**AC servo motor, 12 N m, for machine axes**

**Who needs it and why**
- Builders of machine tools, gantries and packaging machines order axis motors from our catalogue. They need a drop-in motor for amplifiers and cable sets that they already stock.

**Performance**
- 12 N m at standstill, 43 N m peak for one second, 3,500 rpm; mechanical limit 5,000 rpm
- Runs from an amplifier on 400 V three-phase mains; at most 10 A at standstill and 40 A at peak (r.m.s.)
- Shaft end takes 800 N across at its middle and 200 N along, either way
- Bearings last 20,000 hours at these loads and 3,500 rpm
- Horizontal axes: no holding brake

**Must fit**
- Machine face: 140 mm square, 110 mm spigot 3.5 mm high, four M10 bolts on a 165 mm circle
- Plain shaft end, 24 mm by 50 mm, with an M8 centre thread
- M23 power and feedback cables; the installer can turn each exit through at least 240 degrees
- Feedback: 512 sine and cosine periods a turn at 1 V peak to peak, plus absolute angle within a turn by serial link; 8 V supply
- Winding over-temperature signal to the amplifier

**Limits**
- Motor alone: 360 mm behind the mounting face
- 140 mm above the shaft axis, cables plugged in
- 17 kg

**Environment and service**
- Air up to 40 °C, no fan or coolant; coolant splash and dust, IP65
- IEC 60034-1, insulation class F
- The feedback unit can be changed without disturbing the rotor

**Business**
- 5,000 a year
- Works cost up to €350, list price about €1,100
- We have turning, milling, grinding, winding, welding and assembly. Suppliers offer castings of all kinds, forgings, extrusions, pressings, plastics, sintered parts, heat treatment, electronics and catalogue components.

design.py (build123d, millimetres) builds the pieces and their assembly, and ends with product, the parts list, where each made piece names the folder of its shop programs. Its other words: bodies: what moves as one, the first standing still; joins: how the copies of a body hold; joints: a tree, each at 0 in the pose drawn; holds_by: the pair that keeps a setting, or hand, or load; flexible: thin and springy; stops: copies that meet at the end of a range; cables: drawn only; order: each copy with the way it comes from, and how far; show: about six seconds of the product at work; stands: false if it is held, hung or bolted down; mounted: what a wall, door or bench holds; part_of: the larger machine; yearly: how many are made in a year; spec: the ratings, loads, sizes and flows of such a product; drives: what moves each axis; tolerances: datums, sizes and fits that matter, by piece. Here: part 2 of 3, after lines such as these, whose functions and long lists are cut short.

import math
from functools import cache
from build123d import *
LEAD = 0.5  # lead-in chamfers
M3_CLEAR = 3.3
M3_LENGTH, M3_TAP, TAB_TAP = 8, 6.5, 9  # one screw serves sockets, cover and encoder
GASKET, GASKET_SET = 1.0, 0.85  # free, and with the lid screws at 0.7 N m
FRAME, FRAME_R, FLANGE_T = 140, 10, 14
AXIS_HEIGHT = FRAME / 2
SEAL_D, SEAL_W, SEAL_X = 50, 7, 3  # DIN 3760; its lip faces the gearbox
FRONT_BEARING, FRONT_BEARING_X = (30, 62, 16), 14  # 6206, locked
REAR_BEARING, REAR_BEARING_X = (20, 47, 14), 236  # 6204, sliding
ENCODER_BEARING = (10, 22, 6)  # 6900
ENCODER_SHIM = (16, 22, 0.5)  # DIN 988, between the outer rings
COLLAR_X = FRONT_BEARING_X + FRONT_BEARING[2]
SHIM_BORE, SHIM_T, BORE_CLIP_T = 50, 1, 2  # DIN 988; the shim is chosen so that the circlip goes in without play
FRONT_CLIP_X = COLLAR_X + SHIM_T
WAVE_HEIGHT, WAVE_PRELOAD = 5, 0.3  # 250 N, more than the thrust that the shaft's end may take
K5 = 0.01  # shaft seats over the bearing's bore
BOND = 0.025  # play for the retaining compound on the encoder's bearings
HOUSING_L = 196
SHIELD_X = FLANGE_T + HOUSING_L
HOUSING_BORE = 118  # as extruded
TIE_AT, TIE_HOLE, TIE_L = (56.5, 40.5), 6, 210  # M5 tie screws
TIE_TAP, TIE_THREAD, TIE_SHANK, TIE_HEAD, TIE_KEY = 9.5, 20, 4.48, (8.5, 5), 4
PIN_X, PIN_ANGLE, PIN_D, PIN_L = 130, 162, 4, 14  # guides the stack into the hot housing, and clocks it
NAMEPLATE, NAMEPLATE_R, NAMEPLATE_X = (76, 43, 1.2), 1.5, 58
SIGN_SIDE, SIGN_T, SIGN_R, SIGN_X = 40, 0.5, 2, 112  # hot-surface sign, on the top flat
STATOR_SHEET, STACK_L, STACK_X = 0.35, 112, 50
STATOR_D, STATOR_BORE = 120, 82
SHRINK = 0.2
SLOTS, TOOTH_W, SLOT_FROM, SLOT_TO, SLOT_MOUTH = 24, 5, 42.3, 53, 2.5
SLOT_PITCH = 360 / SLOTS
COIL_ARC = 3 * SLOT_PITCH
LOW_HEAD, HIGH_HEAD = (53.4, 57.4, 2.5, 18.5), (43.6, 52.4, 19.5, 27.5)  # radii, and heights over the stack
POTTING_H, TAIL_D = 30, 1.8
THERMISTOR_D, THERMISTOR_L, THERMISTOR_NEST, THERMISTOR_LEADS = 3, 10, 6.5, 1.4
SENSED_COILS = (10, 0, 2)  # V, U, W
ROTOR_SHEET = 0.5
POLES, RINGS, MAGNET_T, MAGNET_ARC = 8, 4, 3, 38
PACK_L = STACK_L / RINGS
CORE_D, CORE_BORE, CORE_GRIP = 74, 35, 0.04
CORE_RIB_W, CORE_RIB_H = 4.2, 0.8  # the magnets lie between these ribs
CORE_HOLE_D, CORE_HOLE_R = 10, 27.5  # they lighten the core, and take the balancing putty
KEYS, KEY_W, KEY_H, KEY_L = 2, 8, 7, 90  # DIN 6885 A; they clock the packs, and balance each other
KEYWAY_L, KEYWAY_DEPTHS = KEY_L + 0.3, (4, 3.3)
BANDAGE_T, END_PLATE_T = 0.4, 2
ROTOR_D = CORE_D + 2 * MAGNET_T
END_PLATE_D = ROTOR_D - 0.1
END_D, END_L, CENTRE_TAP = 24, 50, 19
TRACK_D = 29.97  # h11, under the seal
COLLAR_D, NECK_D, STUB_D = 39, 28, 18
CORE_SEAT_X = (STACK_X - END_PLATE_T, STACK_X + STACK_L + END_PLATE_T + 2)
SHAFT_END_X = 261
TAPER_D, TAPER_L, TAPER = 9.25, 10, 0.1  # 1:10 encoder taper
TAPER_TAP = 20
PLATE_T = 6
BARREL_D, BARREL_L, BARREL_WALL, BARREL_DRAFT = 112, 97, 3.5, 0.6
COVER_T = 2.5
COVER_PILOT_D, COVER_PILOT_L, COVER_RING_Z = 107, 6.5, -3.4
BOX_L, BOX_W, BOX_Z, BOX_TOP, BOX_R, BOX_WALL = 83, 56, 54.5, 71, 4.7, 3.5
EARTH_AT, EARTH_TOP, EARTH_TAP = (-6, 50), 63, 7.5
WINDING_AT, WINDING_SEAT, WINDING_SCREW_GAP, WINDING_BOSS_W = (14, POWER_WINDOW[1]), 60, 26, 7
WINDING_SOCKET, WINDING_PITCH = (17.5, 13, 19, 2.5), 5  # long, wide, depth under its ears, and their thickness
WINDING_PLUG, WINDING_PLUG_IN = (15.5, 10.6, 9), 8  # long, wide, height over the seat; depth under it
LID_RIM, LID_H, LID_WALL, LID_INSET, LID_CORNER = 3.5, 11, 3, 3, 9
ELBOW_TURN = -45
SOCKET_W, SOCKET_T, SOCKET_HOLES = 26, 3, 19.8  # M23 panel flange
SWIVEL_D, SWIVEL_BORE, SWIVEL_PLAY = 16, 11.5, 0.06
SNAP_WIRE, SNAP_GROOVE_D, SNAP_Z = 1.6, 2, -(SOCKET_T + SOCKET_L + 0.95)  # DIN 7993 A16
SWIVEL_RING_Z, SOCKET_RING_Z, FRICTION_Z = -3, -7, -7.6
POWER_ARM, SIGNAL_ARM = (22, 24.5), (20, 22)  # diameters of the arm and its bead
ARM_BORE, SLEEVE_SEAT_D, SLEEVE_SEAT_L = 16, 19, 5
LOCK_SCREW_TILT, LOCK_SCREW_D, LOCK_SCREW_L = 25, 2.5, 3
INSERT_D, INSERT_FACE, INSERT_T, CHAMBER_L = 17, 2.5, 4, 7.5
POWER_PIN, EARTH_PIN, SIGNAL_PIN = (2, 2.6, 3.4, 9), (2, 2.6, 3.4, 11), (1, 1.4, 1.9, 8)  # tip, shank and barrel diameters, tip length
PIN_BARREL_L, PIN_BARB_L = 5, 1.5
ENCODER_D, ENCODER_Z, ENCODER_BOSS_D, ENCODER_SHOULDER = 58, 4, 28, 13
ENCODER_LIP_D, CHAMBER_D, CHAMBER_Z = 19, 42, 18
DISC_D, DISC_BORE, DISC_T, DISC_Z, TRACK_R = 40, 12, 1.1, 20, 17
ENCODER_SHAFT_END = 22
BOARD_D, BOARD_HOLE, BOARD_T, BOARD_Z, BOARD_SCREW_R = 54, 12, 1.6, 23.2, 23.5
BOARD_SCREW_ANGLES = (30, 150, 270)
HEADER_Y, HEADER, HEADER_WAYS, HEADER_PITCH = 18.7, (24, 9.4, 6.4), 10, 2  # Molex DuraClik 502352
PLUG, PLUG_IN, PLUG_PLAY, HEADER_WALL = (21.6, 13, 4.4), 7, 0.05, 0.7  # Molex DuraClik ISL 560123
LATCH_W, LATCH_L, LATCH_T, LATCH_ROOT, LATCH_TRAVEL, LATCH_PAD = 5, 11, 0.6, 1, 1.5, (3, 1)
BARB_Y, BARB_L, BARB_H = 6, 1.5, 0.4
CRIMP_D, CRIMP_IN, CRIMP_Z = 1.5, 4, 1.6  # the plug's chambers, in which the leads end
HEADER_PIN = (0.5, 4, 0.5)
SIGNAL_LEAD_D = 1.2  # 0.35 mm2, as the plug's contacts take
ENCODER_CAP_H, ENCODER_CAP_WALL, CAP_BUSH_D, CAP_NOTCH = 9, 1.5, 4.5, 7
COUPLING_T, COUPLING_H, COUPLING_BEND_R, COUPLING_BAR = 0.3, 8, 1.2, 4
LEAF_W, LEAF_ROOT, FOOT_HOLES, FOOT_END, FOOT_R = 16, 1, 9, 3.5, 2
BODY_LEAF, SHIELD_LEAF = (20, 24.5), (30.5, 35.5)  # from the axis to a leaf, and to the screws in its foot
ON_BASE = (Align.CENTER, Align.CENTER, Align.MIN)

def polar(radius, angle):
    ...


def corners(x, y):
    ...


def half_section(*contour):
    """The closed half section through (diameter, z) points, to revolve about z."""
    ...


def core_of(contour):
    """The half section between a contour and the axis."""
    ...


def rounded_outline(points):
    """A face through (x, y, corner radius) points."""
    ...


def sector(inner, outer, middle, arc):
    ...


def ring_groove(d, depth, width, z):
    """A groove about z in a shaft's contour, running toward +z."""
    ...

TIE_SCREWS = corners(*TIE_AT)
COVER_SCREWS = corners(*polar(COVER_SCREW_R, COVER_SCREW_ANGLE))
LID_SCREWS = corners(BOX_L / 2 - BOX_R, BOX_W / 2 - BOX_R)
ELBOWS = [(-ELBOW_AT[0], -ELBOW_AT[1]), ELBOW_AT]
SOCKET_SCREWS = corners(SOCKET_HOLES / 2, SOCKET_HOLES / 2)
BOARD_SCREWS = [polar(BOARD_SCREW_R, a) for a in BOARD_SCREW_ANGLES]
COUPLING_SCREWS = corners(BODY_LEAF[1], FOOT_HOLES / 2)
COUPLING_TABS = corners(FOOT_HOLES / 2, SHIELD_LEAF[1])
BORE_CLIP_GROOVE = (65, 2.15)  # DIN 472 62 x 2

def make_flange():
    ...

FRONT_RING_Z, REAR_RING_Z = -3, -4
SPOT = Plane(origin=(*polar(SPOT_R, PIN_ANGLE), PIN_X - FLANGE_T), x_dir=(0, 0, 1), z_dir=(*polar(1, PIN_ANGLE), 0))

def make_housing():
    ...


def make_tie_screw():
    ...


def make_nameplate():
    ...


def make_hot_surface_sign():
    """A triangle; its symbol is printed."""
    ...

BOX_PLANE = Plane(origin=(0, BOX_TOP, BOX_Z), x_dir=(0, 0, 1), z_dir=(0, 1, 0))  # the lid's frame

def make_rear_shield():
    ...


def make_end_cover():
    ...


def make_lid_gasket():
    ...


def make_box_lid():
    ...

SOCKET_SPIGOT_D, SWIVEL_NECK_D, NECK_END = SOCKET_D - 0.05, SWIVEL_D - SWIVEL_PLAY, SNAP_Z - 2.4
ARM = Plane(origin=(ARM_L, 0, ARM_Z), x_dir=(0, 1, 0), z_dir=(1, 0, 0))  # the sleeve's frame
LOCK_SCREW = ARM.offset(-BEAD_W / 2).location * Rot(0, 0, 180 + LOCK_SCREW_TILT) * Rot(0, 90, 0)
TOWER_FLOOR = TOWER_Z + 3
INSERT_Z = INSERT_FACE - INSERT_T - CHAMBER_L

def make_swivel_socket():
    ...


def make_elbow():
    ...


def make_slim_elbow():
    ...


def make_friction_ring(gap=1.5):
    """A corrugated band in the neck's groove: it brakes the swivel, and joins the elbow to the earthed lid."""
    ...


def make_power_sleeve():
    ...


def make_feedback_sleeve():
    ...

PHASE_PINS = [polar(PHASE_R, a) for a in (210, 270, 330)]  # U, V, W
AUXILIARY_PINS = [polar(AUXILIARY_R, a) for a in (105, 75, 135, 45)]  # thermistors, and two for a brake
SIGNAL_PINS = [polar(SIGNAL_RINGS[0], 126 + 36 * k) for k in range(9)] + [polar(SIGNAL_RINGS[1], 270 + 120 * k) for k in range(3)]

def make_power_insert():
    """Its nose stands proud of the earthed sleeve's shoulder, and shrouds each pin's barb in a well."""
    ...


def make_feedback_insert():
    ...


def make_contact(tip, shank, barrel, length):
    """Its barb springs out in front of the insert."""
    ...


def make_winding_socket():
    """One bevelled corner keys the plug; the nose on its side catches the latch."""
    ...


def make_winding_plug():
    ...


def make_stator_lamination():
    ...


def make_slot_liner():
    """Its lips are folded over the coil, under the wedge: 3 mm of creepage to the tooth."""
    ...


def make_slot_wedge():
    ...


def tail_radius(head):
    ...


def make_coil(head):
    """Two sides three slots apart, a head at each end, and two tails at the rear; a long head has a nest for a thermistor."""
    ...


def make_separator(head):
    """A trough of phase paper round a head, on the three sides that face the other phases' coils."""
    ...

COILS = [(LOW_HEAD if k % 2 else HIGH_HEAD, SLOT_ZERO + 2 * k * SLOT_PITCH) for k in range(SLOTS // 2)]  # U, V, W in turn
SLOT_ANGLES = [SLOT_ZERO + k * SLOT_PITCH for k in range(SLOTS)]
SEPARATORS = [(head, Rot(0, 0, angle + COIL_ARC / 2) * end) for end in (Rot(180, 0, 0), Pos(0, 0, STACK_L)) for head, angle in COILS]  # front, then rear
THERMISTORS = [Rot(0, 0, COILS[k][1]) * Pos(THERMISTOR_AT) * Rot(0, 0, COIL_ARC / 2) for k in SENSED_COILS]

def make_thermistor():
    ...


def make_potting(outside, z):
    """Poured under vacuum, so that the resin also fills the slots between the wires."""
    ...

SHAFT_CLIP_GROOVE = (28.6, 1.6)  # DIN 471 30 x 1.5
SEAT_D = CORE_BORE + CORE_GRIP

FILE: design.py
SHAFT_FRONT = [(END_D - 2, -END_L), (END_D + K5, 1 - END_L), (END_D + K5, 0), (TRACK_D - 1, 0), (TRACK_D, 1.2), (TRACK_D, FRONT_BEARING_X - SHAFT_CLIP_GROOVE[1]),
               (FRONT_BEARING[0] + K5, FRONT_BEARING_X), (FRONT_BEARING[0] + K5, COLLAR_X), (COLLAR_D - 1, COLLAR_X), (COLLAR_D, COLLAR_X + LEAD), (COLLAR_D, CORE_SEAT_X[0])]
SHAFT_REAR = [(STUB_D - 1, SHAFT_END_X), (STUB_D, SHAFT_END_X - LEAD), (STUB_D, REAR_BEARING_X + REAR_BEARING[2] + 1.5), (REAR_BEARING[0] + K5, REAR_BEARING_X + REAR_BEARING[2]), (REAR_BEARING[0] + K5, REAR_BEARING_X),
              (NECK_D - 1, REAR_BEARING_X), (NECK_D, REAR_BEARING_X - LEAD), (NECK_D, CORE_SEAT_X[1] + 1), (SEAT_D - 1, CORE_SEAT_X[1] + 1), (SEAT_D, CORE_SEAT_X[1] - 1), (SEAT_D, CORE_SEAT_X[0])]
TAPER_BORE = [(TAPER_D, SHAFT_END_X), (TAPER_D - TAPER * (TAPER_L + 1), SHAFT_END_X - TAPER_L - 1)]
CENTRE_D = 12
KEYWAYS = [Plane(origin=(*polar(CORE_BORE / 2 - KEYWAY_DEPTHS[0], angle), STACK_X + STACK_L / 2), x_dir=(0, 0, 1), z_dir=(*polar(1, angle), 0)) for angle in range(90, 450, 360 // KEYS)]


def make_shaft():
    with BuildPart() as shaft:
        revolve(core_of(SHAFT_FRONT + SHAFT_REAR[::-1]), Axis.Z)
        revolve(half_section(*ring_groove(40, 20 - SHAFT_CLIP_GROOVE[0] / 2, SHAFT_CLIP_GROOVE[1], FRONT_BEARING_X - SHAFT_CLIP_GROOVE[1] / 2)), Axis.Z, mode=Mode.SUBTRACT)
        with Locations(Plane(origin=(0, 0, -END_L), z_dir=(0, 0, -1))):
            CounterSinkHole(4, CENTRE_D / 2, CENTRE_TAP, counter_sink_angle=60)  # M8
        revolve(core_of([*TAPER_BORE, (5, TAPER_BORE[1][1]), (5, SHAFT_END_X - TAPER_TAP)]), Axis.Z, mode=Mode.SUBTRACT)  # M5
        with BuildSketch(*KEYWAYS):
            SlotOverall(KEYWAY_L, KEY_W)
        extrude(amount=KEY_H, mode=Mode.SUBTRACT)
    return shaft.part


# Each pack goes on the keys with one of its two pairs of notches, the rear two packs turned over, and so stands a quarter of a slot further round than the last.
PACK_TURNS = [pair + (k - (RINGS - 1) / 2) * SLOT_PITCH / RINGS for k, pair in enumerate((0, 90, 90, 0))]
POLE_ANGLES = [(k + 0.5) * 360 / POLES for k in range(POLES)]
CORE_HOLES = [polar(CORE_HOLE_R, angle) for angle in POLE_ANGLES]


def core_bore():
    """The hole of a rotor lamination, with its notches for the keys."""
    with BuildSketch() as hole:
        Circle(CORE_BORE / 2)
        for turn in PACK_TURNS[:RINGS // 2]:
            with PolarLocations(CORE_BORE / 2, KEYS, 90 - turn):
                RectangleRounded(2 * KEYWAY_DEPTHS[1], KEY_W + 0.1, 0.4)
    return hole.sketch


def core_outline():
    with BuildSketch() as outline:
        Circle(CORE_D / 2)
        with PolarLocations(CORE_D / 2, POLES):
            Rectangle(2 * CORE_RIB_H, CORE_RIB_W)
        fillet([v for v in outline.vertices() if v.Y != 0], 0.25)
    return outline.sketch


def make_rotor_lamination():
    with BuildPart() as sheet:
        with BuildSketch():
            add(core_outline())
            add(core_bore(), mode=Mode.SUBTRACT)
            with Locations(*CORE_HOLES):
                Circle(CORE_HOLE_D / 2, mode=Mode.SUBTRACT)
        extrude(amount=ROTOR_SHEET)
    return sheet.part


def make_rotor_end_plate():
    with BuildPart() as plate:
        with BuildSketch():
            Circle(END_PLATE_D / 2)
            Circle(CORE_BORE / 2, mode=Mode.SUBTRACT)
            with Locations(*CORE_HOLES):  # let the balancing putty into the core
                Circle(CORE_HOLE_D / 2, mode=Mode.SUBTRACT)
        extrude(amount=END_PLATE_T)
    return plate.part


def make_magnet():
    with BuildPart() as magnet:
        extrude(sector(CORE_D / 2 + 0.03, ROTOR_D / 2, 0, MAGNET_ARC), amount=PACK_L - 0.2)
    return magnet.part


def make_bandage():
    with BuildPart() as bandage:
        with BuildSketch():
            Circle(ROTOR_D / 2 + BANDAGE_T)
            Circle(ROTOR_D / 2, mode=Mode.SUBTRACT)
        extrude(amount=STACK_L + 2 * END_PLATE_T)
    return bandage.part


# ---------------------------------------------------------------- encoder

ENCODER_BEARING_Z = (ENCODER_Z, ENCODER_Z + ENCODER_BEARING[2] + ENCODER_SHIM[2])
ENCODER_SEAT_END = ENCODER_BEARING_Z[1] + ENCODER_BEARING[2]
ENCODER_CLIP_GROOVE = (9.6, 1.1)  # DIN 471 10 x 1
ENCODER_SHAFT_FRONT = [(TAPER_D - TAPER * TAPER_L, -TAPER_L), (TAPER_D + TAPER, 1), (ENCODER_BEARING[0] - BOND, 1.6), (ENCODER_BEARING[0] - BOND, ENCODER_SEAT_END), (13, ENCODER_SEAT_END), (13, DISC_Z - 1.5), (19, DISC_Z - 1.5), (19, DISC_Z)]
ENCODER_SHAFT_REAR = [(DISC_BORE - 0.7, ENCODER_SHAFT_END), (DISC_BORE - 0.05, ENCODER_SHAFT_END - 0.4), (DISC_BORE - 0.05, DISC_Z)]
ENCODER_SHAFT_BORE, JACK_D, JACK_L = 6.2, 6, 9
ENCODER_OUTSIDE = [(ENCODER_BOSS_D - 0.6, ENCODER_Z), (ENCODER_BOSS_D, ENCODER_Z + 0.3), (ENCODER_BOSS_D, ENCODER_SHOULDER), (ENCODER_D - 1, ENCODER_SHOULDER), (ENCODER_D, ENCODER_SHOULDER + LEAD), (ENCODER_D, BOARD_Z)]
ENCODER_SEAT = [(ENCODER_BEARING[1] + 0.6, ENCODER_Z), (ENCODER_BEARING[1] + BOND, ENCODER_Z + 0.5), (ENCODER_BEARING[1] + BOND, ENCODER_SEAT_END), (ENCODER_LIP_D, ENCODER_SEAT_END)]
ENCODER_CHAMBER = [(CHAMBER_D - 1, BOARD_Z), (CHAMBER_D - 1, CHAMBER_Z), (ENCODER_LIP_D, CHAMBER_Z)]


def make_encoder_shaft():
    with BuildPart() as shaft:
        revolve(core_of(ENCODER_SHAFT_FRONT + ENCODER_SHAFT_REAR[::-1]), Axis.Z)
        revolve(half_section(*ring_groove(12, 6 - ENCODER_CLIP_GROOVE[0] / 2, ENCODER_CLIP_GROOVE[1], ENCODER_Z - ENCODER_CLIP_GROOVE[1] / 2)), Axis.Z, mode=Mode.SUBTRACT)
        revolve(core_of([(ENCODER_SHAFT_BORE, -TAPER_L), (ENCODER_SHAFT_BORE, ENCODER_SHAFT_END - JACK_L), (JACK_D, ENCODER_SHAFT_END - JACK_L), (JACK_D, ENCODER_SHAFT_END)]), Axis.Z, mode=Mode.SUBTRACT)
    return shaft.part


def make_encoder_body():
    with BuildPart() as body:
        revolve(half_section(*ENCODER_OUTSIDE, *ENCODER_CHAMBER, *ENCODER_SEAT[::-1]), Axis.Z)
        with Locations(*COUPLING_SCREWS, *BOARD_SCREWS):
            Hole(1.5)
    return body.part


LEAVES = [(BODY_LEAF, 0), (SHIELD_LEAF, 90), (BODY_LEAF, 180), (SHIELD_LEAF, 270)]


def coupling_frame():
    """Four bars between the roots of the leaves, round the encoder's boss."""
    x, y = (leaf[0] - COUPLING_BEND_R - LEAF_ROOT for leaf in (BODY_LEAF, SHIELD_LEAF))
    outline = [(sx * a, sy * b) for sx, sy in corners(1, 1) for a, b in [(x, LEAF_W / 2), (LEAF_W / 2, y)][:: sx * sy]]
    with BuildSketch() as frame:
        Polygon(*outline, align=None)
        with BuildSketch(mode=Mode.SUBTRACT) as window:
            Polygon(*outline, align=None)
            offset(amount=-COUPLING_BAR, kind=Kind.INTERSECTION)
            Circle(ENCODER_BOSS_D / 2 + 0.7)
            fillet(window.vertices(), 1.5)
    return frame.sketch


def make_encoder_coupling():
    """Two pairs of leaves at right angles stand up from a frame: 95 N/mm across the axis, 4 N/mm along it, 700 N m/rad about it."""
    t, high, tight, wide = COUPLING_T, COUPLING_H, COUPLING_BEND_R, COUPLING_BEND_R + COUPLING_T
    with BuildPart() as coupling:
        extrude(coupling_frame(), amount=t)
        for (leaf, screws), angle in LEAVES:
            root, tip = leaf - tight - LEAF_ROOT, screws + FOOT_END
            section = [(root, 0, 0), (leaf + t, 0, wide), (leaf + t, high - t, tight), (tip, high - t, 0), (tip, high, 0), (leaf, high, wide), (leaf, t, tight), (root, t, 0)]
            extrude(Plane.XZ.rotated((0, 0, angle)) * rounded_outline(section), amount=LEAF_W / 2, both=True)
        fillet([e for e in coupling.edges().filter_by(Axis.Z) if e.center().Z > high - t], FOOT_R)
        with Locations(*COUPLING_SCREWS, *COUPLING_TABS):
            Hole(M3_CLEAR / 2)
    return coupling.part


def make_code_disc():
    with BuildPart() as disc:
        with BuildSketch():
            Circle(DISC_D / 2 - 0.5)
            Circle(DISC_BORE / 2, mode=Mode.SUBTRACT)
        extrude(amount=DISC_T)
    return disc.part


def make_encoder_board():
    with BuildPart() as board:
        with BuildSketch():
            Circle(BOARD_D / 2)
            Circle(BOARD_HOLE / 2, mode=Mode.SUBTRACT)
            with Locations(*BOARD_SCREWS):
                Circle(1.6, mode=Mode.SUBTRACT)
        extrude(amount=BOARD_T)
    return board.part


ENCODER_SKIRT = 0.8 - BOARD_T


def encoder_cap_outside():
    """A shallow drum with three screw wells in its rim."""
    with BuildPart() as drum:
        revolve(core_of([(ENCODER_D, ENCODER_SKIRT), (ENCODER_D - 1.2, ENCODER_CAP_H)]), Axis.Z)
        fillet(drum.edges().group_by(Axis.Z)[-1], 1.2)
        with BuildSketch(Plane.XY.offset(ENCODER_CAP_H)):
            with PolarLocations(BOARD_SCREW_R + 4, 3, BOARD_SCREW_ANGLES[0]):
                SlotCenterToCenter(8, 6.6)
        extrude(amount=ENCODER_CAP_WALL - ENCODER_CAP_H, taper=1.5, mode=Mode.SUBTRACT)
    return drum.part


def make_encoder_cap():
    """It stands on the board at its screw wells."""
    wall = ENCODER_CAP_WALL
    with BuildPart() as cap:
        add(encoder_cap_outside())
        with BuildPart(mode=Mode.SUBTRACT) as room:
            revolve(core_of([(ENCODER_D - 2 * wall, ENCODER_SKIRT), (ENCODER_D - 2 * wall - 1, ENCODER_CAP_H - wall)]), Axis.Z)
            with BuildSketch(Plane.XY.offset(ENCODER_CAP_H)):
                with PolarLocations(BOARD_SCREW_R + 4, 3, BOARD_SCREW_ANGLES[0]):
                    SlotCenterToCenter(8, 6.6 + 2 * wall)
            extrude(amount=-ENCODER_CAP_H, taper=1.5, mode=Mode.SUBTRACT)
            fillet(room.edges().group_by(Axis.Z)[-1], 0.6)
        with Locations(*BOARD_SCREWS):
            Hole(CAP_BUSH_D / 2 + 0.05)
        Hole(BOARD_HOLE / 2)
        with BuildSketch(Plane.XY.offset(ENCODER_SKIRT)):  # lets the plug in, and a finger onto its latch
            with Locations((0, ENCODER_D / 2)):
                RectangleRounded(HEADER[0] + 2, 2 * CAP_NOTCH, 1.2)
        extrude(amount=ENCODER_CAP_H - ENCODER_SKIRT, taper=2, mode=Mode.SUBTRACT)
    return cap.part


def make_cap_bush():
    """It takes the screw's force past the plastic, onto the board."""
    with BuildPart() as bush:
        Cylinder(CAP_BUSH_D / 2, ENCODER_CAP_WALL, align=ON_BASE)
        Hole(1.6)
    return bush.part


PLUG_NOSE = HEADER[1] / 2 - PLUG_IN
FROM_NOSE, ON_LEAD = (Align.CENTER, Align.MIN, Align.MIN), (Align.CENTER, Align.MIN, Align.CENTER)


def make_header():
    """The channel for the latch keys the plug, and the barb catches in the window of its roof; the pins are drawn in one with the shell"""
    wide, _, high = PLUG
    channel = LATCH_W + 2 * PLUG_PLAY
    with BuildPart() as header:
        Box(*HEADER, align=ON_BASE)
        with Locations((0, PLUG_NOSE, HEADER_WALL)):
            Box(wide + 2 * PLUG_PLAY, PLUG_IN, high + 2 * PLUG_PLAY, align=FROM_NOSE, mode=Mode.SUBTRACT)
            Box(channel, PLUG_IN, HEADER[2] - 2 * HEADER_WALL, align=FROM_NOSE, mode=Mode.SUBTRACT)
            with Locations((0, BARB_Y - BARB_L - PLUG_PLAY)):
                Box(channel, BARB_L + 2 * PLUG_PLAY, HEADER[2], align=FROM_NOSE, mode=Mode.SUBTRACT)
            with Locations((0, 0, PLUG_PLAY + CRIMP_Z)), GridLocations(HEADER_PITCH, 0, HEADER_WAYS, 1):
                Box(*HEADER_PIN, align=ON_LEAD)
    return header.part


def make_plug():
    """The latch springs from the nose, and a finger on its pad presses it into a trough; contacts and retainer are drawn in one with the shell"""
    top = HEADER[2] - 2 * (HEADER_WALL + PLUG_PLAY)
    under, pad = top - LATCH_T, top + LATCH_PAD[1]
    with BuildPart() as plug:
        Box(*PLUG, align=FROM_NOSE)
        chamfer(plug.edges().group_by(Axis.Y)[0], LEAD)
        with Locations((0, LATCH_ROOT, under - LATCH_TRAVEL)):
            Box(LATCH_W + 1, *PLUG[1:], align=FROM_NOSE, mode=Mode.SUBTRACT)
        with BuildSketch(Plane.YZ):  # the latch
            Polygon((0, under - LATCH_TRAVEL), (LATCH_ROOT, under - LATCH_TRAVEL), (LATCH_ROOT, under), (LATCH_L, under), (LATCH_L, pad), (LATCH_L - LATCH_PAD[0], pad), (LATCH_L - LATCH_PAD[0], top),
                    (BARB_Y, top), (BARB_Y, top + BARB_H), (BARB_Y - BARB_L, top), (LEAD, top), (0, top - LEAD), align=None)
        extrude(amount=LATCH_W / 2, both=True)
        with Locations(Plane(origin=(0, PLUG[1], CRIMP_Z), x_dir=(1, 0, 0), z_dir=(0, 1, 0))), GridLocations(HEADER_PITCH, 0, HEADER_WAYS, 1):
            Hole(CRIMP_D / 2, CRIMP_IN)
        with Locations((0, 0, CRIMP_Z)), GridLocations(HEADER_PITCH, 0, HEADER_WAYS, 1):
            Box(*HEADER_PIN, align=ON_LEAD, mode=Mode.SUBTRACT)
    return plug.part


# ---------------------------------------------------------------- standard parts

def make_bearing_rings(bore, outside, width):
    """The outer ring is drawn with its shields and balls, which run in the inner ring's race."""
    race, rim, middle, ball = bore + 0.32 * (outside - bore), outside - 0.3 * (outside - bore), width / 2, width / 6
    with BuildPart() as inner:
        revolve(half_section((bore, 0), (race, 0), (race, middle - ball), (race - ball, middle - ball / 2), (race - ball, middle + ball / 2), (race, middle + ball), (race, width), (bore, width)), Axis.Z)
    balls = [(race + 0.6, middle + ball + 0.25), (race - ball + 0.1, middle + ball / 2), (race - ball + 0.1, middle - ball / 2), (race + 0.6, middle - ball - 0.25)]
    with BuildPart() as outer:
        revolve(half_section((race + 0.6, 0.3), (rim, 0.3), (rim, 0), (outside - 0.6, 0), (outside, 0.3), (outside, width - 0.3), (outside - 0.6, width), (rim, width), (rim, width - 0.3), (race + 0.6, width - 0.3), *balls), Axis.Z)
    return inner.part, outer.part


def make_shaft_seal():
    r, h, w = FRONT_BEARING[0] / 2, (SEAL_D - FRONT_BEARING[0]) / 2, SEAL_W
    ring = [(0.93, 0), (1, 0.1), (1, 0.9), (0.93, 1), (0.76, 1), (0.72, 0.95), (0.72, 0.28)]
    lip = [(0.3, 0.28), (0.25, 0.42), (0.3, 0.56), (0.3, 0.76), (0.36, 0.8), (0.36, 0.88), (0.3, 0.95), (0.23, 0.95), (-0.01, 0.72), (0.205, 0.28), (0.22, 0)]
    with BuildPart() as seal:
        with BuildSketch(Plane.XZ):
            Polygon(*[(r + a * h, b * w) for a, b in ring], *[(r + a * w, b * w) for a, b in lip], align=None)
            with Locations((r + 0.34 * w, 0.66 * w)):
                Circle(0.07 * w)  # garter spring
        revolve(axis=Axis.Z)
    return seal.part


def make_bore_circlip(groove, thickness, lug, back, hole, gap):
    outer = groove / 2
    reach, across = outer - lug + hole, gap / 2 + hole
    turn = math.asin(across / reach)
    with BuildPart() as ring:
        with BuildSketch() as flat:
            Circle(outer + back)
            with Locations((0, -0.2 * back)):
                Circle(outer - 0.8 * back, mode=Mode.SUBTRACT)
            with Locations(Rot(0, 0, math.degrees(turn))), Locations((-gap / 4, -outer)):
                Rectangle(2 * hole + gap / 2, 2 * lug)
            mirror(about=Plane.YZ)
            Circle(outer, mode=Mode.INTERSECT)
            Rectangle(gap, groove, align=(Align.CENTER, Align.MAX), mode=Mode.SUBTRACT)
            fillet(flat.vertices(), 0.2 * back)
            with Locations(*[(side * across, -reach * math.cos(turn)) for side in (-1, 1)]):
                Circle(hole / 2, mode=Mode.SUBTRACT)
        extrude(amount=thickness)
    return ring.part


def make_shaft_circlip(groove, thickness, lug, back, hole, wide, gap):
    inner, across = groove / 2, gap / 2 + wide / 2
    with BuildPart() as ring:
        with BuildSketch() as flat:
            with Locations((0, 0.2 * back)):
                Circle(inner + 0.8 * back)
            with Locations((-across, -0.6 * inner), (across, -0.6 * inner)):
                Rectangle(wide, inner + lug, align=(Align.CENTER, Align.MAX))
            Circle(inner + lug, mode=Mode.INTERSECT)
            Circle(inner, mode=Mode.SUBTRACT)
            Rectangle(gap, inner + 2 * lug, align=(Align.CENTER, Align.MAX), mode=Mode.SUBTRACT)
            fillet(flat.vertices(), 0.15 * back)
            down = math.sqrt((inner + lug - hole) ** 2 - across**2)
            with Locations((-across, -down), (across, -down)):
                Circle(hole / 2, mode=Mode.SUBTRACT)
        extrude(amount=thickness)
    return ring.part


def make_wave_spring(bore=39.2, outside=46.6, thickness=0.55, turns=4, halves=9):
    """Flat wire, four and a half waves a turn, each turn on the crests of the last."""
    rise = (WAVE_HEIGHT + WAVE_PRELOAD + 0.03) / turns
    peaks = [k // halves * rise + k % 2 * (rise - thickness - 0.03) for k in range(turns * halves)]
    path = [((k + step / 4) * 360 / halves, a + (b - a) * (1 - math.cos(step * math.pi / 4)) / 2) for k, (a, b) in enumerate(zip(peaks, peaks[1:])) for step in range(4)]
    edges = [Edge.make_spline([(*polar(d / 2, angle), z) for angle, z in path]) for d in (bore, outside)]
    with BuildPart() as spring:
        extrude(Face.make_surface_from_curves(*edges), amount=thickness, dir=(0, 0, 1))
    return spring.part


def make_shim(bore, outside, thickness):
    with BuildPart() as shim:
        Cylinder((outside - 0.1) / 2, thickness, align=ON_BASE)
        Hole(bore / 2)
    return shim.part


def make_rotor_key():
    with BuildPart() as key:
        with BuildSketch():
            SlotOverall(KEY_L, KEY_W)
        extrude(amount=KEY_H)
        chamfer(key.edges().group_by(Axis.Z)[0] + key.edges().group_by(Axis.Z)[-1], 0.3)
    return key.part


def make_o_ring(bore, cord):
    """As it sits in its groove, stretched by up to 3%."""
    with BuildPart() as ring:
        Torus((bore + cord) / 2, cord / 2)
    return ring.part


def make_snap_ring(gap=25):
    with BuildPart() as ring:
        Torus(SWIVEL_D / 2, SNAP_WIRE / 2, major_angle=360 - gap, rotation=(0, 0, gap / 2))
    return ring.part


def make_cap_screw(length, d=5, head=8.5, key=4):
    with BuildPart() as screw:
        revolve(core_of([(d - 1.2, -length), (d, 0.6 - length), (d, 0), (head, 0), (head, d - 0.5), (head - 0.8, d)]), Axis.Z)
        with BuildSketch(Plane.XY.offset(d)):
            RegularPolygon(key / 2, 6, major_radius=False)
        extrude(amount=-0.55 * d, mode=Mode.SUBTRACT)
    return screw.part


def make_pan_screw(d, length, head, high):
    with BuildPart() as screw:
        revolve(core_of([(0.77 * d, -length), (d, 0.12 * d - length), (d, 0), (head, 0), (head, high)]), Axis.Z)
        fillet(screw.edges().group_by(Axis.Z)[-1], 0.55 * high)
        with BuildSketch(Plane.XY.offset(high)):
            Rectangle(0.5 * head, 0.2 * d)
            Rectangle(0.2 * d, 0.5 * head)
        extrude(amount=-0.6 * high, mode=Mode.SUBTRACT)
    return screw.part


def make_set_screw(d=LOCK_SCREW_D, key=1.3):
    with BuildPart() as screw:
        revolve(core_of([(0.77 * d, -LOCK_SCREW_L), (d, 0.36 - LOCK_SCREW_L), (d, 0)]), Axis.Z)
        with BuildSketch():
            RegularPolygon(key / 2, 6, major_radius=False)
        extrude(amount=-key, mode=Mode.SUBTRACT)
    return screw.part


def make_lock_pin():
    with BuildPart() as pin:
        Cylinder(PIN_D / 2, PIN_L, align=ON_BASE)
        chamfer(pin.edges().filter_by(GeomType.CIRCLE), 0.4)
    return pin.part


LUG_T, LUG_L, LUG_TUBE, LOCK_WASHER_T = 0.8, 12, 3.9, 0.9


def make_earth_lug():
    with BuildPart() as lug:
        with BuildSketch():
            Circle(4)
            with Locations((4, 0)):
                Rectangle(8, LUG_TUBE - 0.4)
            Circle(2.15, mode=Mode.SUBTRACT)
        extrude(amount=LUG_T)
        with BuildSketch(Plane.YZ.offset(LUG_L)):
            with Locations((0, LUG_TUBE / 2)):
                Circle(LUG_TUBE / 2)
        extrude(amount=-5)
    return lug.part


def make_lock_washer():
    with BuildPart() as washer:
        with BuildSketch():
            Circle(3.8)
            Circle(2.05, mode=Mode.SUBTRACT)
            Rectangle(4, 0.5, align=(Align.MIN, Align.CENTER), mode=Mode.SUBTRACT)
        extrude(amount=LOCK_WASHER_T)
    return washer.part


# ---------------------------------------------------------------- places

def on_axis(x, turn=0):
    return Location((x, 0, AXIS_HEIGHT)) * Plane.YZ.location * Rot(0, 0, turn)


FLIP = Rot(180, 0, 0)
SHIELD = on_axis(SHIELD_X)
STACK = on_axis(STACK_X)
ENCODER = on_axis(SHAFT_END_X)
BOARD_TOP = ENCODER * Pos(0, 0, BOARD_Z + BOARD_T)
ENCODER_PLUG = BOARD_TOP * Pos(0, HEADER_Y + PLUG_NOSE, HEADER_WALL + PLUG_PLAY)
BOX = SHIELD * BOX_PLANE.location
LID = BOX * Pos(0, 0, GASKET_SET)

SWIVELS = [LID * Pos(x, y, LID_H + SOCKET_T) for x, y in ELBOWS]
TOWERS = [swivel * Rot(0, 0, ELBOW_TURN) for swivel in SWIVELS]
ARMS = [tower * ARM.location for tower in TOWERS]
CONTACTS = [arm * Pos(0, 0, INSERT_Z + CHAMBER_L) for arm in ARMS]
EARTH = BOX * Pos(EARTH_AT[1] - BOX_Z, EARTH_AT[0], EARTH_TOP - BOX_TOP)
WINDING = BOX * Pos(WINDING_AT[1] - BOX_Z, WINDING_AT[0], WINDING_SEAT - BOX_TOP)
COVER = SHIELD * Pos(0, 0, BARREL_L)
STATOR_COUNT, PACK_COUNT = round(STACK_L / STATOR_SHEET), round(PACK_L / ROTOR_SHEET)
PACKS = [on_axis(STACK_X + k * PACK_L, turn) for k, turn in enumerate(PACK_TURNS)]
SHEET_FACES = [Pos(0, 0, ROTOR_SHEET) * FLIP if k >= RINGS // 2 else Pos() for k in range(RINGS)]
END_PLATES = [PACKS[0] * Pos(0, 0, -END_PLATE_T), PACKS[-1] * Pos(0, 0, PACK_L)]
MAGNETS = [pack * Pos(0, 0, 0.1) * Rot(0, 0, angle) for pack in PACKS for angle in POLE_ANGLES]

if __name__ == "__main__":
    stator_sheet, rotor_sheet, end_plate, magnet = make_stator_lamination(), make_rotor_lamination(), make_rotor_end_plate(), make_magnet()
    front_inner, front_outer = make_bearing_rings(*FRONT_BEARING)
    rear_inner, rear_outer = make_bearing_rings(*REAR_BEARING)
    small_inner, small_outer = make_bearing_rings(*ENCODER_BEARING)
    socket, friction_ring, snap_ring, set_screw = make_swivel_socket(), make_friction_ring(), make_snap_ring(), make_set_screw()
    socket_ring, swivel_ring = make_o_ring(18.5, 1), make_o_ring(13.7, 1.5)
    power_pin, signal_pin, thermistor = make_contact(*POWER_PIN), make_contact(*SIGNAL_PIN), make_thermistor()
    tie_screw, m3_screw, rotor_key = make_tie_screw(), make_pan_screw(3, M3_LENGTH, 5.6, 2.4), make_rotor_key()
    assembly = Compound(children=[
        on_axis(0) * make_flange(),  # Flange-1
        on_axis(FLANGE_T) * make_housing(),  # Housing-1
        SHIELD * make_rear_shield(),  # Rear shield-1
        COVER * make_end_cover(),  # End cover-1
        COVER * Pos(0, 0, COVER_RING_Z) * make_o_ring(104, 2),  # Cover O-ring-1
        *[COVER * Pos(x, y, COVER_T) * m3_screw for x, y in COVER_SCREWS],  # Cover screw
        *[SHIELD * Pos(x, y, PLATE_T) * tie_screw for x, y in TIE_SCREWS],  # Tie screw
        on_axis(FLANGE_T + FRONT_RING_Z) * make_o_ring(125, 2),  # Front O-ring-1
        on_axis(SHIELD_X + REAR_RING_Z) * make_o_ring(118, 2),  # Rear O-ring-1
        on_axis(FLANGE_T) * SPOT.offset(-PIN_L).location * make_lock_pin(),  # Stator pin-1
        Location((NAMEPLATE_X, -FRAME / 2, AXIS_HEIGHT), (90, 0, 0)) * make_nameplate(),  # Nameplate-1
        Location((SIGN_X, 0, AXIS_HEIGHT + FRAME / 2), (0, 0, 90)) * make_hot_surface_sign(),  # Hot surface sign-1
        *[on_axis(STACK_X + k * STATOR_SHEET) * stator_sheet for k in range(STATOR_COUNT)],  # Stator lamination
        *[on_axis(STACK_X, angle) * make_slot_liner() for angle in SLOT_ANGLES],  # Slot liner
        *[on_axis(STACK_X, angle) * make_slot_wedge() for angle in SLOT_ANGLES],  # Slot wedge
        *[on_axis(STACK_X, angle) * make_coil(head) for head, angle in COILS if head == LOW_HEAD],  # Short coil
        *[on_axis(STACK_X, angle) * make_coil(head) for head, angle in COILS if head == HIGH_HEAD],  # Long coil
        *[STACK * place * make_separator(head) for head, place in SEPARATORS if head == LOW_HEAD],  # Short head separator
        *[STACK * place * make_separator(head) for head, place in SEPARATORS if head == HIGH_HEAD],  # Long head separator
        *[STACK * place * thermistor for place in THERMISTORS],  # Thermistor
        STACK * make_potting(HOUSING_BORE, -POTTING_H),  # Front potting-1
        STACK * make_potting(STATOR_D - SHRINK, STACK_L),  # Rear potting-1
        on_axis(0) * make_shaft(),  # Shaft-1
        *[on_axis(0) * keyway.location * rotor_key for keyway in KEYWAYS],  # Rotor key
        *[pack * Pos(0, 0, k * ROTOR_SHEET) * face * rotor_sheet for pack, face in zip(PACKS, SHEET_FACES) for k in range(PACK_COUNT)],  # Rotor lamination
        *[place * end_plate for place in END_PLATES],  # Rotor end plate
        *[place * magnet for place in MAGNETS],  # Magnet
        on_axis(STACK_X - END_PLATE_T) * make_bandage(),  # Rotor bandage-1
        on_axis(SEAL_X + SEAL_W) * FLIP * make_shaft_seal(),  # Shaft seal-1
        on_axis(FRONT_BEARING_X) * front_inner,  # Front bearing inner ring-1
        on_axis(FRONT_BEARING_X) * front_outer,  # Front bearing outer ring-1
        on_axis(COLLAR_X) * make_shim(SHIM_BORE, FRONT_BEARING[1], SHIM_T),  # Bearing shim-1
        on_axis(FRONT_CLIP_X) * make_bore_circlip(BORE_CLIP_GROOVE[0], BORE_CLIP_T, 7.3, 5.5, 2.5, 8.1),  # Bore circlip-1
        on_axis(FRONT_BEARING_X - 1.5) * make_shaft_circlip(SHAFT_CLIP_GROOVE[0], 1.5, 5, 3.5, 2, 4, 4.2),  # Shaft circlip-1
        on_axis(REAR_BEARING_X) * rear_inner,  # Rear bearing inner ring-1
        on_axis(REAR_BEARING_X) * rear_outer,  # Rear bearing outer ring-1
        on_axis(REAR_BEARING_X + REAR_BEARING[2] - WAVE_PRELOAD / 2) * make_wave_spring(),  # Wave spring-1
        ENCODER * make_encoder_body(),  # Encoder body-1
        ENCODER * make_encoder_shaft(),  # Encoder shaft-1
        *[ENCODER * Pos(0, 0, z) * small_inner for z in ENCODER_BEARING_Z],  # Encoder bearing inner ring
        *[ENCODER * Pos(0, 0, z) * small_outer for z in ENCODER_BEARING_Z],  # Encoder bearing outer ring
        ENCODER * Pos(0, 0, ENCODER_Z + ENCODER_BEARING[2]) * make_shim(*ENCODER_SHIM),  # Encoder shim-1
        ENCODER * Pos(0, 0, ENCODER_Z - 1) * make_shaft_circlip(ENCODER_CLIP_GROOVE[0], 1, 3.3, 1.8, 1.5, 3, 2.4),  # Encoder circlip-1
        ENCODER * Pos(0, 0, DISC_Z) * make_code_disc(),  # Code disc-1
        ENCODER * Pos(0, 0, ENCODER_SHAFT_END) * make_cap_screw(40),  # Central screw-1
        ENCODER * Pos(0, 0, ENCODER_SHOULDER - COUPLING_H) * make_encoder_coupling(),  # Encoder coupling-1
        *[ENCODER * Pos(x, y, ENCODER_SHOULDER - COUPLING_T) * FLIP * m3_screw for x, y in COUPLING_SCREWS],  # Coupling screw
        *[ENCODER * Pos(x, y, ENCODER_SHOULDER) * m3_screw for x, y in COUPLING_TABS],  # Tab screw
        ENCODER * Pos(0, 0, BOARD_Z) * make_encoder_board(),  # Encoder board-1
        BOARD_TOP * Pos(0, HEADER_Y) * make_header(),  # Encoder header-1
        ENCODER_PLUG * make_plug(),  # Encoder plug-1
        BOARD_TOP * make_encoder_cap(),  # Encoder cap-1
        *[BOARD_TOP * Pos(x, y) * make_cap_bush() for x, y in BOARD_SCREWS],  # Cap bush
        *[BOARD_TOP * Pos(x, y, ENCODER_CAP_WALL) * m3_screw for x, y in BOARD_SCREWS],  # Board screw
        EARTH * Rot(0, 0, 180) * make_earth_lug(),  # Earth lug-1
        EARTH * Pos(0, 0, LUG_T) * make_lock_washer(),  # Earth lock washer-1
        EARTH * Pos(0, 0, LUG_T + LOCK_WASHER_T) * make_pan_screw(4, 8, 8, 3.1),  # Earth screw-1
        WINDING * make_winding_socket(),  # Winding socket-1
        *[WINDING * Pos(side * WINDING_SCREW_GAP / 2, 0, WINDING_SOCKET[3]) * m3_screw for side in (-1, 1)],  # Winding socket screw
        WINDING * make_winding_plug(),  # Winding plug-1
        BOX * Pos(0, 0, (GASKET_SET - GASKET) / 2) * make_lid_gasket(),  # Lid gasket-1
        LID * make_box_lid(),  # Box lid-1
        *[LID * Pos(x, y, LID_RIM) * make_pan_screw(3, 10, 5.6, 2.4) for x, y in LID_SCREWS],  # Lid screw
        *[swivel * Rot(0, 0, turn) * socket for swivel, turn in zip(SWIVELS, (0, 180))],  # Swivel socket
        *[swivel * Pos(0, 0, SOCKET_RING_Z) * socket_ring for swivel in SWIVELS],  # Socket O-ring
        *[swivel * Pos(x, y) * m3_screw for swivel in SWIVELS for x, y in SOCKET_SCREWS],  # Socket screw
        TOWERS[0] * make_elbow(),  # Elbow-1
        TOWERS[1] * make_slim_elbow(),  # Slim elbow-1
        *[tower * Pos(0, 0, FRICTION_Z) * friction_ring for tower in TOWERS],  # Friction ring
        *[tower * Pos(0, 0, SWIVEL_RING_Z) * swivel_ring for tower in TOWERS],  # Swivel O-ring
        *[tower * Pos(0, 0, SNAP_Z) * snap_ring for tower in TOWERS],  # Snap ring
        *[tower * LOCK_SCREW * Pos(0, 0, SLEEVE_SEAT_D / 2 + LOCK_SCREW_L) * set_screw for tower in TOWERS],  # Sleeve set screw
        ARMS[0] * make_power_sleeve(),  # Power sleeve-1
        ARMS[1] * make_feedback_sleeve(),  # Feedback sleeve-1
        ARMS[0] * Pos(0, 0, INSERT_Z) * make_power_insert(),  # Power insert-1
        ARMS[1] * Pos(0, 0, INSERT_Z) * make_feedback_insert(),  # Feedback insert-1
        *[CONTACTS[0] * Pos(x, y) * power_pin for x, y in PHASE_PINS],  # Power contact pin
        CONTACTS[0] * make_contact(*EARTH_PIN),  # Earth contact pin-1
        *[CONTACTS[0] * Pos(x, y) * signal_pin for x, y in AUXILIARY_PINS],  # Auxiliary contact pin
        *[CONTACTS[1] * Pos(x, y) * signal_pin for x, y in SIGNAL_PINS],  # Signal contact pin
    ])

# ---------------------------------------------------------------- product


def copies(name, count):
    return [f"{name}-{k + 1}" for k in range(count)]


def made(name, material, finish, **more):
    return {name: {"folder": name.lower().replace(" ", "_"), "material": material, "finish": finish, **more}}


def bought(name, sold_as, **more):
    return {name: {"bought": sold_as, **more}}


def point(place, x=0, y=0, z=0):
    return [round(v, 3) for v in (place * Pos(x, y, z)).position]


def way(place, x, y, z):
    return [round(v, 4) for v in ((place * Pos(x, y, z)).position - place.position).normalized()]


def via(body, place, at, direction):
    return [body, point(place, *at), way(place, *direction)]


def put(names, side=None, travel=20, **more):
    return {"put": [names] if isinstance(names, str) else names, **({"from": side, "travel": travel} if side else {}), **more}


def tapped(d, pitch, start, end):
    return {"male": False, "d": d, "pitch": pitch, "from": list(start), "to": list(end)}


BLACK, YELLOW, RESIN = "#2b2b29 paint", "#c9b56a metal", "#5a4630 plastic"
FRONT, REAR, UP, DOWN = [-1, 0, 0], [1, 0, 0], [0, 0, 1], [0, 0, -1]
ARM_WAY = way(ARMS[0], 0, 0, 1)
STATOR_SHEETS, ROTOR_SHEETS = copies("Stator lamination", STATOR_COUNT), copies("Rotor lamination", RINGS * PACK_COUNT)
PACK_SHEETS = [ROTOR_SHEETS[k * PACK_COUNT:(k + 1) * PACK_COUNT] for k in range(RINGS)]
LINERS, WEDGES, MAGNET_COPIES = copies("Slot liner", SLOTS), copies("Slot wedge", SLOTS), copies("Magnet", len(MAGNETS))
SHORT_COILS, LONG_COILS = copies("Short coil", len(COILS) // 2), copies("Long coil", len(COILS) // 2)
SHORT_PAPERS, LONG_PAPERS = copies("Short head separator", len(COILS)), copies("Long head separator", len(COILS))
BEADS, POTTINGS = copies("Thermistor", len(THERMISTORS)), ["Front potting-1", "Rear potting-1"]
SIDES, ELBOW_COPIES = ("Power", "Feedback"), ("Elbow-1", "Slim elbow-1")
CONTACT_PINS = ([*copies("Power contact pin", 3), "Earth contact pin-1", *copies("Auxiliary contact pin", 4)], copies("Signal contact pin", len(SIGNAL_PINS)))
ELBOW_BODIES = ("power elbow", "feedback elbow")
ELBOW_RANGES = ([-225, 45], [-45, 225])
POWER_SHELL, FEEDBACK_SHELL = (f"M23 swivelling angle receptacle shell, {use}, keyed, IP67, to 130 C" for use in ("power", "signal"))
GREASE = "polyurea ester grease for 160 C"
PHASE_COLOURS = ("brown plastic", "black plastic", "grey plastic")
SIGNAL_COLOURS = ("red", "blue", "green", "yellow", "grey", "white", "brown", "black", "orange", "#7a3fa0")
TAIL_TOP = STACK_L + POTTING_H + 1
PHASE_WAYS = [(k * WINDING_PITCH, WINDING_PITCH / 2) for k in (-1, 0, 1)]  # in the winding's socket
SENSOR_WAYS = [(k * WINDING_PITCH, -WINDING_PITCH / 2) for k in (-1, 1)]


def tail(coil, end):
    """Where a coil's start (0) or finish (1) stands out of the potting: radius and angle."""
    head, angle = COILS[coil]
    return tail_radius(head), angle + end * COIL_ARC


def bead_lead(bead, end):
    """The same for a thermistor's two leads."""
    radius = tail_radius(HIGH_HEAD)
    return radius, (COILS[SENSED_COILS[bead]][1] + COIL_ARC / 2 + math.degrees((end - 0.5) * THERMISTOR_LEADS / radius)) % 360


def round_axis(place, radius, angle, height, turn, rise=0):
    """A point of a lead that runs round the shaft, anticlockwise (1) or clockwise (-1) as seen from the rear."""
    return via("frame", place, (*polar(radius, angle), height), (*polar(turn, angle + 90), rise))


def link(a, b, height, bow, d=2.2, finish="#d9c58a plastic"):
    """A sleeved wire over the rear winding head, from one tail to another."""
    middle = (a[1] + b[1] + 360 * (b[1] < a[1])) / 2
    return {"d": d, "finish": finish, "through": [round_axis(STACK, *a, TAIL_TOP, 0, 1), round_axis(STACK, (a[0] + b[0]) / 2 + bow, middle, TAIL_TOP + height, 1), round_axis(STACK, *b, TAIL_TOP, 0, -1)]}


def to_contact(side, pin, lane):
    """Up the swivel's neck in a lane of its own, and along the arm into a contact's barrel."""
    body, tower = ELBOW_BODIES[side], TOWERS[side]
    return [via("frame", tower, (*lane, NECK_END), (0, 0, 1)), via(body, tower, (*lane, TOWER_FLOOR + 2.5), (0, 0, 1)), via(body, CONTACTS[side], (*pin, -PIN_BARREL_L), (0, 0, 1))]


def lane_of(pin, closer):
    return -closer * pin[1], closer * pin[0]


def in_shield(place, *at):
    return tuple((SHIELD.inverse() * place * Pos(*at)).position)


def from_winding(start, way_in, d, colour, radius, height):
    """Round the winding room and back, so that the socket can be drawn out through its window."""
    _, _, z = in_shield(WINDING, *way_in)
    first = [round_axis(SHIELD, radius, angle, height, -1) for angle in sorted({start[1] - 25, start[1] - 60, 15}, reverse=True) if angle >= 15]
    turn = [round_axis(SHIELD, radius, -10, (height + z) / 2, 0, 1), round_axis(SHIELD, radius, 15, z, 1)]
    return {"d": d, "finish": colour, "through": [round_axis(STACK, *start, TAIL_TOP, 0, 1), *first, *turn, via("frame", WINDING, (*way_in, -WINDING_SOCKET[2]), (0, 0, 1))]}


def from_plug(way_out, pin, d, colour, bend, low):
    """Over, down through the power window and up into the neck: slack for the swivel, and for lifting the lid off its plug."""
    lane = lane_of(pin, 0.7)
    (x, y, z), (across, _, along) = in_shield(WINDING, *way_out, WINDING_PLUG[2]), in_shield(TOWERS[0], *lane)
    down = x - 2 * bend
    half = math.dist((down, z), (across, along)) / 2
    steps = [((x, y, z), (0, 1, 0)), ((x - bend, y + bend, z), (-1, 0, 0)), ((down, y, z), (0, -1, 0)), ((down, low + half, z), (0, -1, 0)),
             (((down + across) / 2, low, (z + along) / 2), (across - down, 0, along - z)), ((across, low + half, along), (0, 1, 0))]
    return {"d": d, "finish": colour, "through": [*(via("frame", SHIELD, *step) for step in steps), *to_contact(0, pin, lane)]}


def from_earth():
    """Forward into the winding room and back, so that it is the last lead to come taut."""
    x, (across, _, along) = EARTH_AT[0], in_shield(TOWERS[0], 0, 0)
    steps = [((x, 56, 28), (0, -1, 0)), ((x + 2, 47, 17), (0.2, 0, -1)), ((x - 6, 47, 4), (-1, -0.1, 0)), ((across - 6, 44, 13), (0, 0, 1)), ((across - 2, 45, along - 10), (0.4, 0.1, 1)), ((across, 55, along), (0, 1, 0))]
    return {"d": 2.4, "finish": "green plastic", "through": [via("frame", EARTH, (-LUG_L, 0, LUG_TUBE / 2), (-1, 0, 0)), *(via("frame", SHIELD, *step) for step in steps), *to_contact(0, (0, 0), (0, 0))]}


def from_encoder(k, pin):
    x, lane = ((HEADER_WAYS - 1) / 2 - k) * HEADER_PITCH, lane_of(pin, 0.6)
    across, _, along = in_shield(TOWERS[1], *lane)
    return {"d": SIGNAL_LEAD_D, "finish": SIGNAL_COLOURS[k] + " plastic",
            "through": [*(via("frame", ENCODER_PLUG, (x, PLUG[1] - inside, CRIMP_Z), (0, 1, 0)) for inside in (CRIMP_IN, 0)), via("frame", SHIELD, (across - 5, 54, along), (0.3, 1, 0)), *to_contact(1, pin, lane)]}


# Supply, all from the amplifier in the cabinet, which also holds the stop circuit and the safe torque-off:
# - Motor: three phases, 400 V, 12.5 A at standstill and 48 A for a second at the peak (crest values; 8.8 and 34 A r.m.s.); 2 mm pins U, V, W of the power elbow, 1.5 mm2 leads to the winding's plug, and from its socket to coils 1, 2, 3.
#   Four coils a phase are linked in series, and the three finishes make the star point: 0.35 ohm a phase; when cold, 1.45 N m/A and 88 V per 1,000 rpm, both r.m.s.
#   12 N m at 3,500 rpm ask about 315 V cold and 300 V warm, of the 380 V that the amplifier has (344 V with the mains 10% low).
# - Earth: the middle pin, which makes 2 mm before the phases and is clipped to the shell; 1.5 mm2 to the lug on its own screw in the rear shield.
# - Thermistors: the amplifier's sensor input, 5 V, 2 mA; two 1 mm pins of the power elbow, the plug's second row, and one bead in each phase, in series. Two more pins are free: there is no brake.
# - Encoder: 8 V, 75 mA; ten pins of the feedback elbow, and 0.35 mm2 leads in ETFE for 150 C, to the board's plug for 125 C: supply, ground, sine and cosine pairs (1 V peak to peak), RS-422 pairs for data and clock.
# The loops in the winding room are laced together, away from the shaft; the lacing is left out
cables = [
    *[from_winding(tail(coil, 0), PHASE_WAYS[coil], 2.4, PHASE_COLOURS[coil], 46 - 3 * coil, 1 + 3 * coil) for coil in range(3)],
    *[link(tail(coil, 1), tail(coil + 3, 0), 12, 1 - 8 * (coil % 2)) for coil in range(len(COILS) - 3)],
    *[link(tail(coil, 1), tail(coil + 1, 1), 12, -2) for coil in (len(COILS) - 3, len(COILS) - 2)],
    *[link(bead_lead(bead, 1), bead_lead(bead + 1, 0), 5, -6, 1, "white plastic") for bead in range(2)],
    *[from_winding(bead_lead(bead, end), SENSOR_WAYS[end], 1, "white plastic", 35 - 2 * end, -4) for bead, end in ((0, 0), (2, 1))],
    *[from_plug(PHASE_WAYS[k], PHASE_PINS[k], 2.4, PHASE_COLOURS[k], 7.5, 39 + k) for k in range(3)],
    *[from_plug(SENSOR_WAYS[k], AUXILIARY_PINS[k], 1, "white plastic", 3.5, 35 - 2 * k) for k in range(2)],
    from_earth(),
    *[from_encoder(k, pin) for k, pin in enumerate(SIGNAL_PINS[:HEADER_WAYS])],
]


def elbow_steps(side):
    """The lid's leads are drawn through the shell, crimped to their contacts in front of it, and go home with the insert."""
    n, name = side + 1, SIDES[side]
    return [
        {"group": f"{name} contacts", "steps": [put(f"{name} insert-1"), put(CONTACT_PINS[side], [-v for v in ARM_WAY])]},
        {"group": f"{name} elbow", "steps": [put(ELBOW_COPIES[side]), put(f"{name} sleeve-1", ARM_WAY), put(f"Sleeve set screw-{n}", way(TOWERS[side] * LOCK_SCREW, 0, 0, 1), 8), put(f"@{name} contacts", ARM_WAY, 30),
                                             put(f"Swivel O-ring-{n}", DOWN, 15), put(f"Friction ring-{n}", DOWN, 12)]},
        {"group": f"{name} socket", "steps": [put(f"Swivel socket-{n}"), put(f"Socket O-ring-{n}", DOWN, 8)]},
    ]


# The coils are wound on a former and drawn in through the slots' mouths
order = [
    {"group": "stack", "steps": [put(STATOR_SHEETS[0]), *[put(sheet, REAR, 5) for sheet in STATOR_SHEETS[1:]], put(LINERS, REAR, STACK_L + 10), put(SHORT_COILS, in_place="wound"), put(SHORT_PAPERS, in_place="wound"),
                                 put(LONG_COILS, in_place="wound"), put(LONG_PAPERS, in_place="wound"), put(WEDGES, REAR, STACK_L + 40), put(BEADS, REAR, 15)]},
    {"group": "shield", "steps": [put("Rear shield-1"), put("Rear O-ring-1", FRONT, 10), put("Wave spring-1", FRONT, 60)]},
    # The winding's leads end in their socket, which passes the shield's window sideways.
    {"group": "stator", "steps": [put("Housing-1"), put("Stator pin-1", way(on_axis(0) * SPOT.location, 0, 0, 1)), put("@stack", REAR, HOUSING_L), put(POTTINGS, in_place="poured"), put("Front O-ring-1", FRONT, 10),
                                  put("@shield", REAR, 15), put("Winding socket-1", UP, 35), put(copies("Winding socket screw", 2), UP)]},
    *[{"group": f"pack {k + 1}", "steps": [put(sheets[0]), *[put(sheet, REAR, 5) for sheet in sheets[1:]]]} for k, sheets in enumerate(PACK_SHEETS)],
    # A pin in the press sets each end plate's holes in line with those of its pack. The finished rotor is balanced to G2.5, with epoxy putty in the holes of both end packs.
    {"group": "rotor", "steps": [put("Shaft-1"), put("Rotor end plate-1", REAR, 220), put("Rotor key-1", UP, 10), put("Rotor key-2", DOWN, 10), *[put(f"@pack {k + 1}", REAR, 220) for k in range(RINGS)], put("Rotor end plate-2", REAR, 105),
                                 *[put(name, way(place, 1, 0, 0), 10) for name, place in zip(MAGNET_COPIES, MAGNETS)], put("Rotor bandage-1", in_place="wound"),
                                 put(["Rear bearing inner ring-1", "Rear bearing outer ring-1"], REAR, 30)]},
    {"group": "cover", "steps": [put("End cover-1"), put("Cover O-ring-1", FRONT, 10)]},
    {"group": "encoder spindle", "steps": [put("Encoder shaft-1"), put("Code disc-1", REAR, 8)]},
    {"group": "scanner", "steps": [put("Encoder board-1"), put("Encoder header-1", REAR, 8)]},
    # A weight of 20 N stands on the front inner ring while the retaining compound cures at 60 C: the two bearings stay preloaded, back to back across the shim.
    {"group": "encoder", "steps": [put("Encoder body-1"), put(["Encoder bearing inner ring-2", "Encoder bearing outer ring-2"], FRONT), put("Encoder shim-1", FRONT),
                                   put(["Encoder bearing inner ring-1", "Encoder bearing outer ring-1"], FRONT), put("@encoder spindle", REAR, 40), put("Encoder circlip-1", FRONT),
                                   put("Encoder coupling-1", FRONT, 25), put(copies("Coupling screw", 4), FRONT), put("@scanner", REAR, 10), put("Encoder cap-1", REAR), put(copies("Cap bush", 3), REAR), put(copies("Board screw", 3), REAR)]},
    *elbow_steps(0), *elbow_steps(1),
    {"group": "lid", "steps": [put("Box lid-1"), put("@Power socket", UP), put("@Feedback socket", UP), put(copies("Socket screw", 8), UP), put("@Power elbow", UP), put("@Feedback elbow", UP), put(copies("Snap ring", 2), DOWN, 10)]},
    put("Flange-1"),
    put(["Front bearing inner ring-1", "Front bearing outer ring-1"], REAR, 30),
    put("Bearing shim-1", REAR, 15),
    put("Bore circlip-1", REAR, 15),
    put("@rotor", REAR, 95),
    put("Shaft circlip-1", FRONT, 70),
    put("Shaft seal-1", FRONT, 65),
    # Against the magnets' pull the stator slides on two rods in the flange's tie holes, and the shield's guide bore on a mandrel that is screwed into the shaft's taper.
    put("@stator", REAR, 260),
    put(copies("Tie screw", 4), REAR, TIE_L + 5),
    put("@encoder", REAR, 70),
    put("Central screw-1", REAR, 75),
    put(copies("Tab screw", 4), REAR, 60),
    # The lid hangs by its leads beside the box while its earth lug and its plug go in.
    put("Lid gasket-1", UP, 10),
    put("Earth lug-1", UP),
    put("Earth lock washer-1", UP),
    put("Earth screw-1", UP, 25),
    put("Winding plug-1", UP, 25),
    put("@lid", UP, 15),
    put(copies("Lid screw", 4), UP, 15),
    put("Encoder plug-1", UP, 10),
    put("@cover", REAR, 12),
    put(copies("Cover screw", 4), REAR, 12),
    put("Nameplate-1", [0, -1, 0], 10),
    put("Hot surface sign-1", UP, 10),
]

product = {
    "name": "Industrial AC servo motor, 12 N m, flange 140",
    "yearly": 5000,
    "part_of": "machine tool axis",
    "stands": False,
    "mounted": ["Flange-1"],
    "pieces": {
        **made("Flange", "aluminium A380", "aluminium", threads=[tapped(5, 0.8, (x, y, FLANGE_T), (x, y, FLANGE_T - TIE_TAP)) for x, y in TIE_SCREWS]),
        **made("Housing", "aluminium 6063-T6", BLACK),
        **made("Rear shield", "aluminium A380", BLACK),
        **made("Tie screw", "bolt steel 23MnB4", BLACK, threads=[{"male": True, "d": 5, "pitch": 0.8, "from": [0, 0, TIE_THREAD - TIE_L], "to": [0, 0, -TIE_L]}]),
        **made("End cover", "aluminium A380", BLACK),
        **made("Box lid", "aluminium A380", BLACK),
        **made("Lid gasket", "rubber NBR", "black rubber"),
        **made("Nameplate", "aluminium 1050-H14", "#505352 metal"),
        **made("Stator lamination", "electrical steel M270-35A", "steel"),
        **made("Rotor lamination", "electrical steel M400-50A", "steel"),
        **made("Rotor end plate", "stainless steel 304", "stainless steel"),
        **made("Shaft", "steel C45", "bright steel"),
        **made("Encoder body", "aluminium 6061-T6", "aluminium"),
        **made("Encoder shaft", "alloy steel 42CrMo4", "steel"),
        **made("Encoder coupling", "stainless spring steel 301", "stainless steel"),
        **made("Encoder board", "FR4", "green"),
        **made("Encoder cap", "PBT-GF30", "light grey plastic"),
        # The connectors come from their maker as shells, flanges, rings, inserts and contacts.
        **bought("Swivel socket", "M23 receptacle flange 26 x 26 for a swivelling shell, with its stop", material="zinc", finish=BLACK, grams=15),
        **{name: {"bought": shell, "material": "zinc", "finish": BLACK, "grams": grams, "threads": [tapped(LOCK_SCREW_D, 0.45, point(LOCK_SCREW, z=arm[1] / 2), point(LOCK_SCREW, z=SLEEVE_SEAT_D / 2))]}
           for name, shell, arm, grams in (("Elbow", POWER_SHELL, POWER_ARM, 70), ("Slim elbow", FEEDBACK_SHELL, SIGNAL_ARM, 65))},
        **bought("Power sleeve", POWER_SHELL, material="brass", finish=YELLOW, grams=18),
        **bought("Feedback sleeve", FEEDBACK_SHELL, material="brass", finish=YELLOW, grams=17),
        **bought("Friction ring", "tolerance ring 16 x 4 for an M23 swivel, slips at 2 N m", material="stainless spring steel", finish="stainless steel", grams=0.3, flexible=True),
        **bought("Power insert", "M23 power insert, 3 + PE + 4 contacts, 630 V, with its earth clip", material="PA66", finish="black plastic", grams=2.5),
